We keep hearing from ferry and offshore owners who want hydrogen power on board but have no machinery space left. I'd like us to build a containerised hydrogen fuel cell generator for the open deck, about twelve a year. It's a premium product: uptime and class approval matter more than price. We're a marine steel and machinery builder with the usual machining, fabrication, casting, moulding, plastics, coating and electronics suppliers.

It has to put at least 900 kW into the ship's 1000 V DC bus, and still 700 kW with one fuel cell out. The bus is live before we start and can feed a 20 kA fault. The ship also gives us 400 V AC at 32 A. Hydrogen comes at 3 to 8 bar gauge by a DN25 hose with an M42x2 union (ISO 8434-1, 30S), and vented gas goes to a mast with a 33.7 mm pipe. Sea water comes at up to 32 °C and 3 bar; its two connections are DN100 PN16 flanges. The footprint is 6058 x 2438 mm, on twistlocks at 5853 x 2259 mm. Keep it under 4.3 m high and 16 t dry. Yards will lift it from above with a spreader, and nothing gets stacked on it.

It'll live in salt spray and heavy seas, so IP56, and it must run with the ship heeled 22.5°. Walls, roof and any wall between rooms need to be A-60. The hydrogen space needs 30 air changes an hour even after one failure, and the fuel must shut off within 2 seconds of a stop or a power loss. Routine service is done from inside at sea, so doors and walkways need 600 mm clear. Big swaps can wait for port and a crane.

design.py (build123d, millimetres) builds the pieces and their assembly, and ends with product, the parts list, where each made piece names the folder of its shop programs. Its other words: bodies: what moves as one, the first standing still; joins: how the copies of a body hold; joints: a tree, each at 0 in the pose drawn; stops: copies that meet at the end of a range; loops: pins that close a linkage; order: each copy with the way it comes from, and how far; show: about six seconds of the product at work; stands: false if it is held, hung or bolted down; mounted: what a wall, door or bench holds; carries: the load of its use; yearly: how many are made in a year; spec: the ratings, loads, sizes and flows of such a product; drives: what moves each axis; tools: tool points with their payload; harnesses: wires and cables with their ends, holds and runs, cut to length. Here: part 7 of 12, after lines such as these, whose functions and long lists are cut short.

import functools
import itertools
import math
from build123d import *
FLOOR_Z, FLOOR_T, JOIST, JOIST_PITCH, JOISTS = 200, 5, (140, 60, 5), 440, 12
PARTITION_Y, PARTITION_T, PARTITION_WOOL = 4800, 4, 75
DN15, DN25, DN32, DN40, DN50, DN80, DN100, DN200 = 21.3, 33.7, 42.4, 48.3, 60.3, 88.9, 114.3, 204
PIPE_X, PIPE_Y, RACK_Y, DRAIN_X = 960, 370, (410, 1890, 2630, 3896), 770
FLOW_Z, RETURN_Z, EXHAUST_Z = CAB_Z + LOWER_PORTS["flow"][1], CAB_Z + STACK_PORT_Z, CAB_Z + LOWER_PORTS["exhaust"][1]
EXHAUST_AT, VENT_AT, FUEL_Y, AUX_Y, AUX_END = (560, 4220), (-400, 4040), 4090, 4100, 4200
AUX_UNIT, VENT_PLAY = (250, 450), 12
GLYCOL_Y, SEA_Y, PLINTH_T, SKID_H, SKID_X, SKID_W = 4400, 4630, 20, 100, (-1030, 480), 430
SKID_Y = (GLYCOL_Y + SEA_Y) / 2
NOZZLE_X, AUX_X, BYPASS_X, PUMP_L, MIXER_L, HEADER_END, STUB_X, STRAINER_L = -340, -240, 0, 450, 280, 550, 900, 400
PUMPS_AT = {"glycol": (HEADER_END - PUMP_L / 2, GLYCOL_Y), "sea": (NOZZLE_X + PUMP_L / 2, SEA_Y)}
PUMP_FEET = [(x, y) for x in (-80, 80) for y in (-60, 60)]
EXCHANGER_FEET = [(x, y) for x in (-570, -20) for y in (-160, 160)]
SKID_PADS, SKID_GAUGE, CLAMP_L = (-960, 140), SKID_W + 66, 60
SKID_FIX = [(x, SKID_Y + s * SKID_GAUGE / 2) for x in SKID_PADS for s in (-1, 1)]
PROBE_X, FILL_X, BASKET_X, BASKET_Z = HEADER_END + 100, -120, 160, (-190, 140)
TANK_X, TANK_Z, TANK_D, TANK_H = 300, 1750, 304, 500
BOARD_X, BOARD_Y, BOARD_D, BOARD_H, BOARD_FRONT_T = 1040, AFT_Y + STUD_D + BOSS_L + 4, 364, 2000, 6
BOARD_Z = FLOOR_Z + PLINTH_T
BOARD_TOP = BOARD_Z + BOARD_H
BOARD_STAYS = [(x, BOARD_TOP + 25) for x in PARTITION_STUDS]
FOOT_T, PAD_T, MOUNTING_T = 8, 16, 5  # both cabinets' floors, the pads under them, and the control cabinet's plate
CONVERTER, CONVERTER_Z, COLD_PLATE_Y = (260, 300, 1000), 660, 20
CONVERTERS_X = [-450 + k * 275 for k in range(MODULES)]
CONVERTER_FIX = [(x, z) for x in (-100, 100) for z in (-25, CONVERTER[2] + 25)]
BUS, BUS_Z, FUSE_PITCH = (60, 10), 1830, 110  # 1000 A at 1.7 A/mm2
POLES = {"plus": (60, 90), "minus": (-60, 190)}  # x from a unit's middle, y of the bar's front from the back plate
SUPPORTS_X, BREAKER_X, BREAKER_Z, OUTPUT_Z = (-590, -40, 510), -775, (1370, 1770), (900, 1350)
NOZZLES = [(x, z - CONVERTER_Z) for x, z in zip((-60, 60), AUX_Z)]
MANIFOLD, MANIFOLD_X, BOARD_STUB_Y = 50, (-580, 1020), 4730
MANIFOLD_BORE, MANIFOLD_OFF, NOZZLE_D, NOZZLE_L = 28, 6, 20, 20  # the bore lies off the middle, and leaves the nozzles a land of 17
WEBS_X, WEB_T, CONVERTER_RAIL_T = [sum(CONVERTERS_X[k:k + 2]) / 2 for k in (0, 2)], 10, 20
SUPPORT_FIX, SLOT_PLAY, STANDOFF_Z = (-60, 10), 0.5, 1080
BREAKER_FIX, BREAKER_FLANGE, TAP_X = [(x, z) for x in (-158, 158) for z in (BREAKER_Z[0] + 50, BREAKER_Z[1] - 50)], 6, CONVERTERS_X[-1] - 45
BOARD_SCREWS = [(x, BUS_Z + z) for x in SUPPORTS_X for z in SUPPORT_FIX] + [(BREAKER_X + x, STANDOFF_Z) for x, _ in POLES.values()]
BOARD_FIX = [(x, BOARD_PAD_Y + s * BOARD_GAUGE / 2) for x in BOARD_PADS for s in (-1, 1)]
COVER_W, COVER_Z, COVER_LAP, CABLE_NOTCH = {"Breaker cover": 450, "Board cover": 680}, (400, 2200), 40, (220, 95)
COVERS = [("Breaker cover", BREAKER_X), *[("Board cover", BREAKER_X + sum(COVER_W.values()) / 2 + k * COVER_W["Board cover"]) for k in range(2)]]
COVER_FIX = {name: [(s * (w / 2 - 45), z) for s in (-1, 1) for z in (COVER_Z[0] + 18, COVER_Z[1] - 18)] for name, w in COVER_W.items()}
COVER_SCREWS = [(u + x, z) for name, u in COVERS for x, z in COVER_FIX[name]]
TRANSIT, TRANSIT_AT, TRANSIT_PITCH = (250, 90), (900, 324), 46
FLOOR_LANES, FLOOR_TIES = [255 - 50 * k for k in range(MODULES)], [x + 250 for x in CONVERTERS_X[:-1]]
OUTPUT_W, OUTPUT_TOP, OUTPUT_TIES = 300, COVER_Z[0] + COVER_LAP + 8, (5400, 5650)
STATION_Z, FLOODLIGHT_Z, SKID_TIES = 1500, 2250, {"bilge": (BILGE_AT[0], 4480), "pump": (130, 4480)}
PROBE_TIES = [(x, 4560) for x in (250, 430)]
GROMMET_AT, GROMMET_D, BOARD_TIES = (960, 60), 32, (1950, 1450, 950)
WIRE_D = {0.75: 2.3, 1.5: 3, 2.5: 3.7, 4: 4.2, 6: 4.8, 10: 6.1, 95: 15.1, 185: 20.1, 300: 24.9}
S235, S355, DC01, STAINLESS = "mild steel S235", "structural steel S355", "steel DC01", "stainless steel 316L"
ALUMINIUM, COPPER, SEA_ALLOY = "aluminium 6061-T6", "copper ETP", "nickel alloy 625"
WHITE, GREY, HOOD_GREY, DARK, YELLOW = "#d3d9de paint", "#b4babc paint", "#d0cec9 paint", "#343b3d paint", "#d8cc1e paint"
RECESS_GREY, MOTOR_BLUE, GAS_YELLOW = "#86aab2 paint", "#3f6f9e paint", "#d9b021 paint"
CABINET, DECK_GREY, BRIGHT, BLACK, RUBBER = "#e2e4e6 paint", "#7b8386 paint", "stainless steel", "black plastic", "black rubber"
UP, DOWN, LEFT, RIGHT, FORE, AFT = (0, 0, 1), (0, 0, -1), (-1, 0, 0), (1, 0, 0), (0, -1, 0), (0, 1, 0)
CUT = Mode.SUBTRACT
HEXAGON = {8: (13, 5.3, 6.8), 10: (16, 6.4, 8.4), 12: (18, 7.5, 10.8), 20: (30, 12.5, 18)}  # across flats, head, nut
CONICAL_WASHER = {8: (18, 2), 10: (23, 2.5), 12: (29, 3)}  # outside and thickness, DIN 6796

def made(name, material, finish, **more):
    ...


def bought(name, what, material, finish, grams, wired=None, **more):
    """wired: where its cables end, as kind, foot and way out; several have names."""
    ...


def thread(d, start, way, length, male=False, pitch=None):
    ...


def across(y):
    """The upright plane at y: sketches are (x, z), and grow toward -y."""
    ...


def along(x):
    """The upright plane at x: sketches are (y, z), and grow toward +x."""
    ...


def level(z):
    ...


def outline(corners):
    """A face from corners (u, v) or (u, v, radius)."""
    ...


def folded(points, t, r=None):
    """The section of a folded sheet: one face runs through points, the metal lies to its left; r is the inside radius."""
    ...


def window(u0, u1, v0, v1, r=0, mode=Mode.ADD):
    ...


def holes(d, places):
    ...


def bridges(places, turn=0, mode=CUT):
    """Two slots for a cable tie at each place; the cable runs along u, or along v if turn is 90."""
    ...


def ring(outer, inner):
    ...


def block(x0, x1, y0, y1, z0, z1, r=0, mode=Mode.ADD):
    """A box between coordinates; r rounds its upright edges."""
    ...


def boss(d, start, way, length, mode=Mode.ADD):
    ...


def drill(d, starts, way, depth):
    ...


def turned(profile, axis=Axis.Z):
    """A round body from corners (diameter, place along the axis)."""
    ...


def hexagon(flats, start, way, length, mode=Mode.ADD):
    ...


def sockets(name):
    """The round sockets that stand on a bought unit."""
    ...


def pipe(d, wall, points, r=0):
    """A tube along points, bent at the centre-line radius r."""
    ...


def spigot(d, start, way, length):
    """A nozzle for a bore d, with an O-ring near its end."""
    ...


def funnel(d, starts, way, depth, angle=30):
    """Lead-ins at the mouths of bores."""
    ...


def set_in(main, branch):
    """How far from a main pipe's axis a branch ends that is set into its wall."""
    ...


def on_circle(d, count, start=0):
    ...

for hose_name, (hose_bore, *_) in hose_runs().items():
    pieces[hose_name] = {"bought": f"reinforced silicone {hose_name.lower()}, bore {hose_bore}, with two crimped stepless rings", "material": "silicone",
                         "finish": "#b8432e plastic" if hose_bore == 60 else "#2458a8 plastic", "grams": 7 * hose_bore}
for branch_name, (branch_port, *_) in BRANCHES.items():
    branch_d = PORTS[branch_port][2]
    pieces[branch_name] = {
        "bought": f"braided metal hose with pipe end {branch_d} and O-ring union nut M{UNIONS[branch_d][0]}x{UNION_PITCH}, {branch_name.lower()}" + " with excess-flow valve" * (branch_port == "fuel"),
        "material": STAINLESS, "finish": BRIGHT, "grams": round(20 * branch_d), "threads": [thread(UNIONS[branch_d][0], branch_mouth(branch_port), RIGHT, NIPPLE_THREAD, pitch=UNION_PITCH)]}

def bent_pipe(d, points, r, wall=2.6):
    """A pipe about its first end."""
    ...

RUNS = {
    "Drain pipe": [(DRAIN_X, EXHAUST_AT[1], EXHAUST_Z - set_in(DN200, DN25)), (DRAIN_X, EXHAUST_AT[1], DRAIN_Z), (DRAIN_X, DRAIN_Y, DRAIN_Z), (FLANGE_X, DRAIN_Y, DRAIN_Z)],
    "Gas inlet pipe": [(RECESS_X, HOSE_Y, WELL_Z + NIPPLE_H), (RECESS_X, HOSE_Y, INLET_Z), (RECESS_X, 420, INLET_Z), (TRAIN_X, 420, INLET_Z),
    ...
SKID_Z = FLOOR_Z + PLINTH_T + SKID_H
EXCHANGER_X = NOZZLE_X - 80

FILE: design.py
@made("Skid base", S235, DECK_GREY)
def make_skid_base():
    half = SKID_W / 2
    with BuildPart() as part:
        with BuildSketch(along(SKID_X[0])):
            add(folded([(half + 55, 6), (half, 6), (half, SKID_H), (-half, SKID_H), (-half, 6), (-half - 55, 6)], 6))
        extrude(amount=SKID_X[1] - SKID_X[0])
        drill(13.5, [(x, y - SKID_Y, 0) for x, y in SKID_FIX], UP, 6)
        drill(13.5, [(x, y - SKID_Y, SKID_H) for x, y in skid_feet()], DOWN, 6)
        with BuildSketch(level(SKID_H)):
            for ties, turn in ((SKID_TIES.values(), 90), (PROBE_TIES, 0)):
                bridges([(x, y - SKID_Y) for x, y in ties], turn, Mode.ADD)
        extrude(amount=-6, mode=CUT)
    return part.part


def skid_feet():
    return [(EXCHANGER_X + x, SKID_Y + y) for x, y in EXCHANGER_FEET] + [(u + x, v + y) for u, v in PUMPS_AT.values() for x, y in PUMP_FEET]


@bought("Heat exchanger", "gasketed plate heat exchanger, titanium plates, 1100 kW, four ports DN100", "titanium grade 2", MOTOR_BLUE, 460000,
        threads=[thread(12, (x, y, 0), UP, 24) for x, y in EXCHANGER_FEET])
def make_heat_exchanger():
    ports = [(y - SKID_Y, z - SKID_Z) for y in (GLYCOL_Y, SEA_Y) for z in (FLOW_Z, RETURN_Z)]
    low, high = FLOW_Z - SKID_Z - 110, RETURN_Z - SKID_Z + 110
    with BuildPart() as part:
        block(-40, 0, -240, 240, 0, high + 110)
        block(-400, -365, -240, 240, low - 50, high + 50)
        block(-365, -40, -190, 190, low + 5, high - 5)
        with Locations(*[(-52 - 20 * k, 0, (low + high) / 2) for k in range(16)]):
            Box(14, 396, high - low)
        block(-590, -550, -25, 25, 0, high + 110)
        block(-600, -540, -190, 190, 0, 30)
        for z in (low - 45, high + 50):
            block(-550, -40, -20, 20, z, z + 45)
        for y in (-220, 220):
            for z in (low + 40, (low + high) / 2, high - 40):
                boss(20, (0, y, z), LEFT, 520)
                hexagon(30, (-400, y, z), LEFT, 18)
        for y, z in ports:
            boss(DN100, (0, y, z), RIGHT, 80)
        drill(105, [(80, y, z) for y, z in ports], LEFT, 430)
        for y in (GLYCOL_Y - SKID_Y, SEA_Y - SKID_Y):
            block(-340, -60, y - 15, y + 15, low + 110, high - 110, mode=CUT)
        drill(12, [(x, y, 0) for x, y in EXCHANGER_FEET], UP, 24)
        drill(36, [(0, y, high + 60) for y in (-170, 170)], LEFT, 40)
    return part.part


PUMP = "in-line pump DN100, duplex steel, 65 m3/h at 20 m, with motor Ex db IIC 400 V 5.5 kW, 2900 rpm"


@bought("Pump case", PUMP, STAINLESS, MOTOR_BLUE, 112000, threads=[thread(12, (x, y, SKID_Z - FLOW_Z), UP, 24) for x, y in PUMP_FEET], wired=("M23 6", (158, 0, 440), UP))
def make_pump_case():
    """Delivers toward +x, the side of its terminal box."""
    with BuildPart() as part:
        boss(280, (0, 0, -85), UP, 170)
        fillet(part.edges().filter_by(GeomType.CIRCLE), 22)
        boss(DN100, (-PUMP_L / 2, 0, 0), RIGHT, PUMP_L)
        boss(110, (0, 0, -85), DOWN, FLOW_Z - SKID_Z - 100)
        block(-100, 100, -80, 80, SKID_Z - FLOW_Z, SKID_Z - FLOW_Z + 30, r=12)
        boss(160, (0, 0, 85), UP, 130)
        boss(270, (0, 0, 215), UP, 18)
        boss(220, (0, 0, 233), UP, 290)
        with Locations(*[Pos(0, 0, 380) * Rot(0, 0, 22.5 * k) for k in range(8)]):
            Box(250, 5, 260)
        boss(245, (0, 0, 523), UP, 90)
        block(100, 180, -55, 55, 320, 440, r=8)
        block(-45, 45, -90, 90, 110, 195, mode=CUT)
        drill(220, [(0, 0, -56)], UP, 112)
        drill(105, [(-PUMP_L / 2, 0, 0)], RIGHT, PUMP_L)
        drill(32.1, [(0, 0, 0)], UP, 320)
        drill(12, [(x, y, SKID_Z - FLOW_Z) for x, y in PUMP_FEET], UP, 24)
        sockets("Pump case")
    return part.part


@bought("Pump rotor", PUMP, STAINLESS, BRIGHT, 4300)
def make_pump_rotor():
    with BuildPart() as part:
        boss(32, (0, 0, 0), UP, 320)
        boss(150, (0, 0, 25), UP, 6)
        with Locations(*[Pos(0, 0, 10) * Rot(0, 0, 60 * k) for k in range(3)]):
            Box(146, 5, 30)
        hexagon(60, (0, 0, 125), UP, 55)
    return part.part


@bought("Pipe coupling", "axially restrained pipe clamp coupling 114.3, EPDM sleeve, 16 bar", STAINLESS, "#d0651f paint", 1900)
def make_pipe_coupling():
    with BuildPart() as part:
        boss(140, (-CLAMP_L / 2, 0, 0), RIGHT, CLAMP_L)
        block(-CLAMP_L / 2 + 4, CLAMP_L / 2 - 4, -28, 28, 60, 92)
        for x in (-13, 13):
            boss(16, (x, -40, 80), AFT, 80)
        drill(DN100, [(-CLAMP_L / 2, 0, 0)], RIGHT, CLAMP_L)
    return part.part


def spool(x0, x1, taps=()):
    """A straight length of DN100 about its first end; taps are (x, size, way)."""
    with BuildPart() as part:
        pipe(DN100, 3.6, [(0, 0, 0), (x1 - x0, 0, 0)])
        for x, d, way in taps:
            drill(d + 0.2, [(x - x0, 0, 0)], way, DN100)
    return part.part


@made("Mixing spool", STAINLESS, BRIGHT)
def make_mixing_spool():
    return spool(NOZZLE_X, HEADER_END - PUMP_L, [(AUX_X, DN25, FORE), (FILL_X, DN25, DOWN), (BYPASS_X, DN50, UP)])


@made("Cooler spool", STAINLESS, BRIGHT)
def make_cooler_spool():
    return spool(NOZZLE_X, BYPASS_X - MIXER_L / 2, [(AUX_X, DN25, FORE)])


@made("Return spool", STAINLESS, BRIGHT)
def make_return_spool():
    return spool(BYPASS_X + MIXER_L / 2, HEADER_END, [(TANK_X, DN40, UP)])


@made("Sea suction spool", SEA_ALLOY, BRIGHT)
def make_sea_suction_spool():
    return spool(NOZZLE_X + PUMP_L, STUB_X - STRAINER_L)


@made("Sea outlet spool", "titanium grade 2", BRIGHT)
def make_sea_outlet_spool():
    return spool(NOZZLE_X, STUB_X)


@made("Bypass pipe", STAINLESS, BRIGHT)
def make_bypass_pipe():
    return bent_pipe(DN50, [(0, 0, FLOW_Z + set_in(DN100, DN50)), (0, 0, RETURN_Z - MIXER_L / 2)], 0, 2.9)


MIXER = "three-way rotary valve DN100, weld ends, with actuator Ex 24 V 20 W, 40 N m"


@bought("Mixing valve body", MIXER, STAINLESS, MOTOR_BLUE, 24000, wired=("M12 4", (0, -75, 114), AFT))
def make_mixing_valve_body():
    with BuildPart() as part:
        boss(170, (0, -75, 0), AFT, 150)
        boss(DN100, (-MIXER_L / 2, 0, 0), RIGHT, MIXER_L)
        boss(DN50, (0, 0, 0), DOWN, MIXER_L / 2)
        block(-50, 50, -175, -75, -50, 130, r=12)
        drill(140.2, [(0, -62, 0)], AFT, 124)
        drill(105, [(-MIXER_L / 2, 0, 0)], RIGHT, MIXER_L)
        drill(54, [(0, 0, 0)], DOWN, MIXER_L / 2)
        drill(20.1, [(0, 0, 0)], FORE, 175)
        sockets("Mixing valve body")
    return part.part


@bought("Mixing valve shoe", MIXER, STAINLESS, YELLOW, 2500)
def make_mixing_valve_shoe():
    """Covers the bypass; a quarter turn covers the way to the exchanger."""
    with BuildPart() as part:
        boss(140, (0, -62, 0), AFT, 124)
        block(-80, 80, -56, 62, -40, 80, mode=CUT)
        boss(20, (0, -62, 0), FORE, 120)
        block(-8, 8, -190, -177, -45, 15)
    return part.part


@bought("Sea strainer", "basket strainer DN100, duplex steel, with check valve", STAINLESS, BRIGHT, 34000)
def make_sea_strainer():
    foot, lid = BASKET_Z
    with BuildPart() as part:
        boss(DN100, (0, 0, 0), RIGHT, STRAINER_L)
        boss(200, (BASKET_X, 0, foot), UP, lid - foot)
        boss(250, (BASKET_X, 0, lid), UP, 30)
        for x, y in on_circle(215, 4, 45):
            hexagon(19, (BASKET_X + x, y, lid + 30), UP, 12)
        drill(105, [(0, 0, 0)], RIGHT, STRAINER_L)
        drill(185, [(BASKET_X, 0, lid)], DOWN, lid - foot - 10)
    return part.part


@made("Strainer leg", STAINLESS, BRIGHT)
def make_strainer_leg():
    """Takes the strainer's weight, and the spanner's pull on its lid, off the two pipe couplings."""
    with BuildPart() as part:
        pipe(DN100, 3.6, [(0, 0, 0), (0, 0, FLOW_Z + BASKET_Z[0] - FLOOR_Z)])
    return part.part


@bought("Coolant probe", "temperature, pressure and conductivity probe Ex ia 24 V 1 W, 0 to 120 C, in a weld-in boss 33.7", STAINLESS, BRIGHT, 650, wired=("M12 4", (0, 20, 80), AFT))
def make_coolant_probe():
    """Reads the glycol on its way to the modules; the mixing valve holds it at 63 C, so that it leaves the stacks under 80 C."""
    with BuildPart() as part:
        turned([(0, -45), (12, -45), (12, 0), (DN25, 0), (DN25, 50), (40, 50), (40, 100), (34, 103), (0, 103)])
        hexagon(41, (0, 0, 36), UP, 14)
        sockets("Coolant probe")
    return part.part


@bought("Drain coupling", "self-sealing drain and fill coupling DN20 with cap, weld end 33.7", STAINLESS, BRIGHT, 450)
def make_drain_coupling():
    """At the lowest point of the glycol loop."""
    with BuildPart() as part:
        turned([(25, 0), (DN25, 0), (DN25, 50), (28, 50), (28, 62), (36, 62), (36, 86), (30, 89), (0, 89), (0, 45), (25, 45)])
        hexagon(41, (0, 0, 45), UP, 12)
    return part.part


@made("Stand pipe", STAINLESS, BRIGHT)
def make_stand_pipe():
    return bent_pipe(DN40, [(0, 0, RETURN_Z + set_in(DN100, DN40)), (0, 0, TANK_Z)], 0)


@made("Tank shell", STAINLESS, BRIGHT)
def make_tank_shell():
    return bent_pipe(TANK_D, [(0, 0, 0), (0, 0, TANK_H)], 0, 2)


@made("Tank end", STAINLESS, BRIGHT)
def make_tank_end():
    with BuildPart() as part:
        with BuildSketch():
            ring(TANK_D + 8, 43)
        extrude(amount=5)
    return part.part


@bought("Tank filler", "weld-on filler neck with pressure cap 1 bar and level switch Ex ia", STAINLESS, BRIGHT, 600, wired=("M12 4", (-DN40 / 2, 0, 28), LEFT))
def make_tank_filler():
    with BuildPart() as part:
        boss(DN40, (0, 0, 0), UP, 50)
        boss(70, (0, 0, 50), UP, 18)
        drill(43, [(0, 0, 0)], UP, 50)
        sockets("Tank filler")
    return part.part


@made("Tank bracket", STAINLESS, BRIGHT)
def make_tank_bracket():
    """Ties the header tank's lid to the partition."""
    reach = PARTITION_Y - GLYCOL_Y
    with BuildPart() as part:
        with BuildSketch():
            add(outline([(-70, 70, 20), (70, 70, 20), (180, reach), (-180, reach)]))
            add(outline([(-60, 200, 20), (60, 200, 20), (110, reach - 50, 20), (-110, reach - 50, 20)]), mode=CUT)
        extrude(amount=5)
    return part.part


@bought("Extinguisher", "aerosol fire extinguisher 2.5 kg, 24 V release, strapped in a weld-on cradle", STAINLESS, "#c0281e paint", 12500, wired=("M12 4", (0, 100, 85), AFT))
def make_extinguisher():
    with BuildPart() as part:
        turned([(0, 60), (200, 60), (200, 315), (180, 330), (0, 330)])
        block(-110, 110, -40, 40, 0, 5)
        for side in (-1, 1):
            block(*sorted((side * 99, side * 104)), -25, 25, 5, 260)
        for z in (110, 225):
            boss(206, (0, 0, z), UP, 25)
        drill(14, [(x, y, 330) for d, count in ((60, 6), (130, 12)) for x, y in on_circle(d, count)], DOWN, 12)
        sockets("Extinguisher")
    return part.part


@bought("Bilge switch", "bilge level switch Ex ia 24 V 0.5 W, in a weld-on guard", STAINLESS, BRIGHT, 700, wired=("M12 4", (0, 16, 126), AFT))
def make_bilge_switch():
    with BuildPart() as part:
        turned([(54, 0), (100, 0), (100, 4), (60, 4), (60, 110), (32, 110), (32, 140), (0, 140), (0, 20), (24, 20), (24, 107), (54, 107)])
        for way in (RIGHT, AFT):
            drill(22, [Vector(0, 0, 18) - Vector(way) * 31, Vector(0, 0, 18) + Vector(way) * 20], way, 11)
        sockets("Bilge switch")
    return part.part


@made("Auxiliary suction pipe", STAINLESS, BRIGHT)
def make_auxiliary_suction_pipe():
    return bent_pipe(DN25, RUNS["Auxiliary suction pipe"], 70)


@made("Auxiliary return pipe", STAINLESS, BRIGHT)
def make_auxiliary_return_pipe():
    return bent_pipe(DN25, RUNS["Auxiliary return pipe"], 70)


@made("Auxiliary link", STAINLESS, BRIGHT)
def make_auxiliary_link():
    return bent_pipe(DN25, [(AUX_UNIT[1], 0, 0), (PIPE_X - set_in(DN40, DN25), 0, 0)], 0)


def inline_unit(d, length, wired=None):
    """A unit between two weld unions, with its head toward the aisle behind it."""
    span = AUX_UNIT[1] - AUX_UNIT[0]
    with BuildPart() as part:
        boss(DN25, (0, 0, 0), RIGHT, span)
        hexagon(48, (40, 0, 0), RIGHT, span - 80)
        boss(46, (span / 2, 0, 0), UP, 45)
        boss(d, (span / 2, 0, 45), UP, length)
        drill(28, [(0, 0, 0)], RIGHT, span)
        if wired:
            sockets(wired)
    return part.part


@bought("Auxiliary pump", "canned circulator DN25 Ex 400 V 400 W, 6 m3/h, with weld unions", STAINLESS, MOTOR_BLUE, 7000,
        wired=("M17 4", ((AUX_UNIT[1] - AUX_UNIT[0] - 125) / 2, 0, 205), LEFT))
def make_auxiliary_pump():
    return inline_unit(125, 190, "Auxiliary pump")


@bought("Balancing valve", "balancing and check valve DN25, with weld unions", STAINLESS, BRIGHT, 1500)
def make_balancing_valve():
    return inline_unit(70, 45)


@bought("Converter hose", "braided metal hose with pipe ends 48.3 and 33.7, converter coolant", STAINLESS, BRIGHT, 900)
def make_converter_hose():
    length = BOARD_STUB_Y - AUX_END
    with BuildPart() as part:
        turned([(DN40 - 5.2, 0), (DN40, 0), (DN40, 15), (DN25, 40), (DN25, length), (DN25 - 5.2, length), (DN25 - 5.2, 40), (DN40 - 5.2, 15)], Axis.Y)
        pipe(DN25 + 8, 5, [(0, 60, 0), (0, length - 60, 0)])
    return part.part


# ================================================================ Switchboard: y from its back plate into the room

@made("Board back", S235, CABINET)
def make_board_back():
    with BuildPart() as part:
        with BuildSketch():
            window(-BOARD_X, BOARD_X, BOARD_Z + 4, BOARD_TOP + 70)
            holes(30, [(x, BOARD_TOP + 35) for x in (-900, 900)])
            with Locations(TRANSIT_AT):
                window(-190, TRANSIT[0] / 2, -75, 130, 20, CUT)
            bridges([(GROMMET_AT[0], z) for z in BOARD_TIES], 90)
            with Locations(*[(x, CONVERTER_Z) for x in CONVERTERS_X]):
                holes(12, CONVERTER_FIX)
                holes(24, NOZZLES)
            holes(9, BOARD_SCREWS + [(BREAKER_X + x, z) for x, z in BREAKER_FIX])
            holes(12, BOARD_STAYS)
        extrude(amount=4)
    return part.part


@made("Board floor", S235, CABINET)
def make_board_floor():
    with BuildPart() as part:
        with BuildSketch():
            window(-BOARD_X, BOARD_X, -4, BOARD_D)
            holes(13.5, BOARD_FIX)
            bridges([(x, y) for k, y in enumerate(FLOOR_LANES) for x in FLOOR_TIES[k:]])
        extrude(amount=FOOT_T)
    return part.part


@made("Board casing", S235, CABINET)
def make_board_casing():
    with BuildPart() as part:
        with BuildSketch(across(BOARD_D - BOARD_FRONT_T)):
            add(folded([(BOARD_X, BOARD_Z + 4), (BOARD_X, BOARD_TOP), (-BOARD_X, BOARD_TOP), (-BOARD_X, BOARD_Z + 4)], 3))
        extrude(amount=BOARD_D - BOARD_FRONT_T)
        drill(GROMMET_D, [(*GROMMET_AT, BOARD_TOP)], DOWN, 3)
    return part.part


@bought("Grommet", "snap-in sealing grommet for hole 32, sheet 3, IP54", "rubber", RUBBER, 9)
def make_grommet():
    with BuildPart() as part:
        turned([(13, -7), (GROMMET_D - 1, -7), (GROMMET_D + 2, -3), (GROMMET_D, -3), (GROMMET_D, 0), (GROMMET_D + 7, 0), (GROMMET_D + 7, 2), (18, 8), (13, 8)])
    return part.part


@made("Board front", S235, CABINET)
def make_board_front():
    with BuildPart() as part:
        with BuildSketch():
            window(-BOARD_X, BOARD_X, BOARD_Z + 4, BOARD_TOP)
            window(BREAKER_X - COVER_W["Breaker cover"] / 2, COVERS[-1][1] + COVER_W["Board cover"] / 2, COVER_Z[0] + COVER_LAP, COVER_Z[1] - COVER_LAP, 10, CUT)
            holes(6, COVER_SCREWS)
        extrude(amount=BOARD_FRONT_T)
    return part.part


def board_cover(name):
    half = COVER_W[name] / 2 - 2
    with BuildPart() as part:
        with BuildSketch(level(COVER_Z[0])):
            add(folded([(half, -18), (half, 2), (-half, 2), (-half, -18)], 2))
        extrude(amount=COVER_Z[1] - COVER_Z[0])
        with Locations(*[(x, 0, z) for x in (-half, half) for z in COVER_Z]):
            Box(20, 40, 100, mode=CUT)
        with BuildSketch(across(2)):
            with Locations((0, COVER_Z[0] + 200), (0, COVER_Z[1] - 200)), GridLocations(130, 22, 3, 4):
                Rectangle(110, 8)
            if name == "Breaker cover":
                with Locations((0, sum(BREAKER_Z) / 2)):
                    RectangleRounded(174, 174, 6)
                window(-CABLE_NOTCH[0] / 2, CABLE_NOTCH[0] / 2, 0, OUTPUT_TOP + CABLE_NOTCH[1], 20)
        extrude(amount=2, mode=CUT)
        drill(7, [(x, 0, z) for x, z in COVER_FIX[name]], AFT, 2)
    return part.part


@made("Board cover", DC01, CABINET)
def make_board_cover():
    return board_cover("Board cover")


@made("Breaker cover", DC01, CABINET)
def make_breaker_cover():
    return board_cover("Breaker cover")


@bought("Output entry", "slide-in split cable entry frame with sealing inserts for four cores 25, IP54", "PA6 V0", BLACK, 600)
def make_output_entry():  # one bore for each pole's two cores
    """Stands on the edge of the board's front, and fills the notch of the breaker's cover, which holds it there."""
    half, top, edge = CABLE_NOTCH[0] / 2, OUTPUT_TOP + CABLE_NOTCH[1], COVER_Z[0] + COVER_LAP
    with BuildPart() as part:
        with BuildSketch(across(12)):
            add(outline([(-half, edge - 12), (half, edge - 12), (half, top, 20), (-half, top, 20)]))
        extrude(amount=30)
        block(-half - 10, half + 10, -BOARD_FRONT_T, 0, edge, top + 10)
        block(-half, half, -BOARD_FRONT_T, 0, 0, edge, mode=CUT)
        drill(2 * WIRE_D[300], [(x, 12, OUTPUT_TOP + WIRE_D[300]) for x, _ in POLES.values()], FORE, 30)
    return part.part

@made("Board web", S235, CABINET)
def make_board_web():
    """Stands between two converters from floor to roof and stiffens the back; it is cut back for the cables below and the bars above."""
    foot, top = BOARD_Z + 4, BOARD_TOP - 3
    with BuildPart() as part:
        with BuildSketch():
            add(outline([(0, foot), (28, foot), (28, 380, 40), (180, CONVERTER_Z, 40), (180, 1620, 40), (60, 1740, 40), (60, top), (0, top)]))
        extrude(amount=WEB_T / 2, both=True)
    return part.part


@made("Breaker pad", S235, CABINET)
def make_breaker_pad():
    """Welded behind the back, it has the threads for the breaker, which is bolted from the front."""
    (x, low), (_, high) = BREAKER_FIX[2:]
    with BuildPart() as part:
        with BuildSketch():
            window(-x - 18, x + 18, low - 18, high + 18, 12)
            window(22 - x, x - 22, low + 22, high - 22, 12, CUT)
            holes(8, BREAKER_FIX)
        extrude(amount=12)
    return part.part


@made("Converter rail", S235, CABINET)
def make_converter_rail():
    with BuildPart() as part:
        with BuildSketch():
            window(CONVERTERS_X[0] - 140, CONVERTERS_X[-1] + 140, -20, 20)
            holes(10, [(u + x, 0) for u in CONVERTERS_X for x, _ in CONVERTER_FIX[::2]])
        extrude(amount=CONVERTER_RAIL_T)
    return part.part


def manifold(nozzle):
    """A gun-drilled bar with a reamed seat for a nozzle of each converter."""
    (first, last), seats = MANIFOLD_X, [(x + nozzle[0], MANIFOLD / 2, 0) for x in CONVERTERS_X]
    with BuildPart() as part:
        block(first, last, -MANIFOLD / 2, MANIFOLD / 2, -MANIFOLD / 2, MANIFOLD / 2)
        drill(MANIFOLD_BORE, [(last, -MANIFOLD_OFF, 0)], LEFT, last - first - MANIFOLD)
        drill(NOZZLE_D, seats, FORE, MANIFOLD / 2 + MANIFOLD_OFF)
        funnel(NOZZLE_D, seats, FORE, 1.5, 45)
        drill(25, [(PIPE_X, -MANIFOLD_OFF, 0)], FORE, MANIFOLD)
    return part.part


@made("Flow manifold", STAINLESS, BRIGHT)
def make_flow_manifold():
    return manifold(NOZZLES[0])


@made("Return manifold", STAINLESS, BRIGHT)
def make_return_manifold():
    return manifold(NOZZLES[1])


@made("Manifold end", STAINLESS, BRIGHT)
def make_manifold_end():
    with BuildPart() as part:
        with BuildSketch():
            RectangleRounded(MANIFOLD - 2, MANIFOLD - 2, 5)
        extrude(amount=3)
    return part.part


@made("Manifold stub", STAINLESS, BRIGHT)
def make_manifold_stub():
    return bent_pipe(DN25, [(0, BOARD_STUB_Y, 0), (0, BOARD_Y - 4 - MANIFOLD, 0)], 0)


def pad(x, y, z0, z1, width):
    """An upright terminal whose front is at y."""
    block(x - width / 2, x + width / 2, y - 12, y, z0, z1)


PAD_Z = BUS_Z - FUSE_PITCH - CONVERTER_Z


@bought("Converter", "isolating two-way DC/DC converter 500 to 1000 V 450 A in, 1000 V 200 kW out, 30 kW back, liquid-cooled through floating self-sealing nozzles, 4 kW loss",
        "aluminium A356", "#50575e paint", 125000,
        threads=[thread(10, (x, y, PAD_Z), FORE, 12) for x, y in POLES.values()],
        wired={**{pole: ("screw", (x, 150, -35), DOWN) for pole, (x, _) in POLES.items()}, "bond": ("screw", (0, 150, -28), DOWN),
               "bus in": ("M17 5", (60, 265, 0), DOWN), "bus out": ("M17 5", (-60, 265, 0), DOWN)})
def make_converter():
    """To start its module it feeds back from the ship's bus, until the compressor has brought the stack up."""
    w, d, h = CONVERTER
    with BuildPart() as part:
        block(-w / 2, w / 2, 0, d, 0, h, r=8)
        block(-w / 2 + 8, w / 2 - 8, 0, 4, -45, h + 45)
        block(-70, 70, d - 3, d, h - 260, h - 140, mode=CUT)
        for x, y in POLES.values():
            pad(x, y, h, PAD_Z + 18, 36)
            boss(40, (x, 150, 0), DOWN, 35)
        boss(28, (0, 150, 0), DOWN, 28)
        for x, z in NOZZLES:
            spigot(NOZZLE_D, (x, 0, z), FORE, NOZZLE_L)
            drill(14, [(x, -NOZZLE_L, z)], AFT, NOZZLE_L + COLD_PLATE_Y)
            drill(16, [(x, COLD_PLATE_Y, z - 10)], UP, h - 50 - z)
        drill(14, [(NOZZLES[0][0], COLD_PLATE_Y, h - 70)], RIGHT, NOZZLES[1][0] - NOZZLES[0][0])
        with BuildSketch(along(-4)), Locations((d / 2, h + 15)):
            ring(50, 24)  # lifting eye
        extrude(amount=8)
        drill(24, [(x, 150, -35) for x, _ in POLES.values()], UP, 3)
        drill(10, [(x, y, PAD_Z) for x, y in POLES.values()], FORE, 12)
        drill(11, [(x, 0, z) for x, z in CONVERTER_FIX], AFT, 4)
        sockets("Converter")
    return part.part


@bought("Fuse", "square-body DC fuse 315 A 1000 V, 50 kA, bolted tags DIN 43653, 110 centres", "porcelain", "white plastic", 500)
def make_fuse():
    with BuildPart() as part:
        block(-26, 26, -23, 29, -24, 24, r=4)
        block(-13, 13, 0, 6, -FUSE_PITCH / 2 - 14, FUSE_PITCH / 2 + 14)
        drill(11, [(0, 0, s * FUSE_PITCH / 2) for s in (-1, 1)], AFT, 6)
    return part.part


@bought("Tap fuse", "bar-mounted fuse holder with stud M10 and pull-out link 10 x 38, 2 A 1000 V DC, 30 kA", "BMC", BLACK, 90, ("screw", (0, 45, 13), UP),
        threads=[thread(10, (0, 0, 0), FORE, BUS[1], male=True)])
def make_tap_fuse():
    """Screwed straight into the bar, so that no length of the insulation monitor's leads is unfused; with its link pulled they are dead."""
    with BuildPart() as part:
        boss(10, (0, 0, 0), FORE, BUS[1])
        hexagon(22, (0, 0, 0), AFT, 10)
        block(-11, 11, 10, 60, -13, 13, r=3)
        boss(18, (0, 60, 0), AFT, 10)
        drill(5, [(0, 45, 13)], DOWN, 3)
    return part.part


@made("Bus bar", COPPER, "tin")
def make_bus_bar():
    with BuildPart() as part:
        with BuildSketch():
            window(BREAKER_X - 30, CONVERTERS_X[-1] + 30, -BUS[0] / 2, BUS[0] / 2)
            holes(10, [(x, 0) for x in (*CONVERTERS_X, TAP_X)])
            holes(13.5, [(BREAKER_X, 0)])
        extrude(amount=BUS[1])
    return part.part


@made("Output bar", COPPER, "tin")
def make_output_bar():
    with BuildPart() as part:
        with BuildSketch():
            window(-BUS[0] / 2, BUS[0] / 2, *OUTPUT_Z)
            holes(13.5, [(0, OUTPUT_Z[0] + 20), (0, OUTPUT_Z[0] + 60), (0, OUTPUT_Z[1] - 25)])  # bar end 60, DIN 43673
            holes(9, [(0, STANDOFF_Z)])
        extrude(amount=BUS[1])
    return part.part


def make_bar_bolt(d, length):
    """Its captive conical washer, drawn pressed flat, keeps a copper joint tight as it warms and cools."""
    outside, t = CONICAL_WASHER[d]
    with BuildPart() as part:
        boss(outside, (0, 0, 0), UP, t)
        hexagon(HEXAGON[d][0], (0, 0, t), UP, HEXAGON[d][1])
        boss(d, (0, 0, t), DOWN, length)
    return part.part
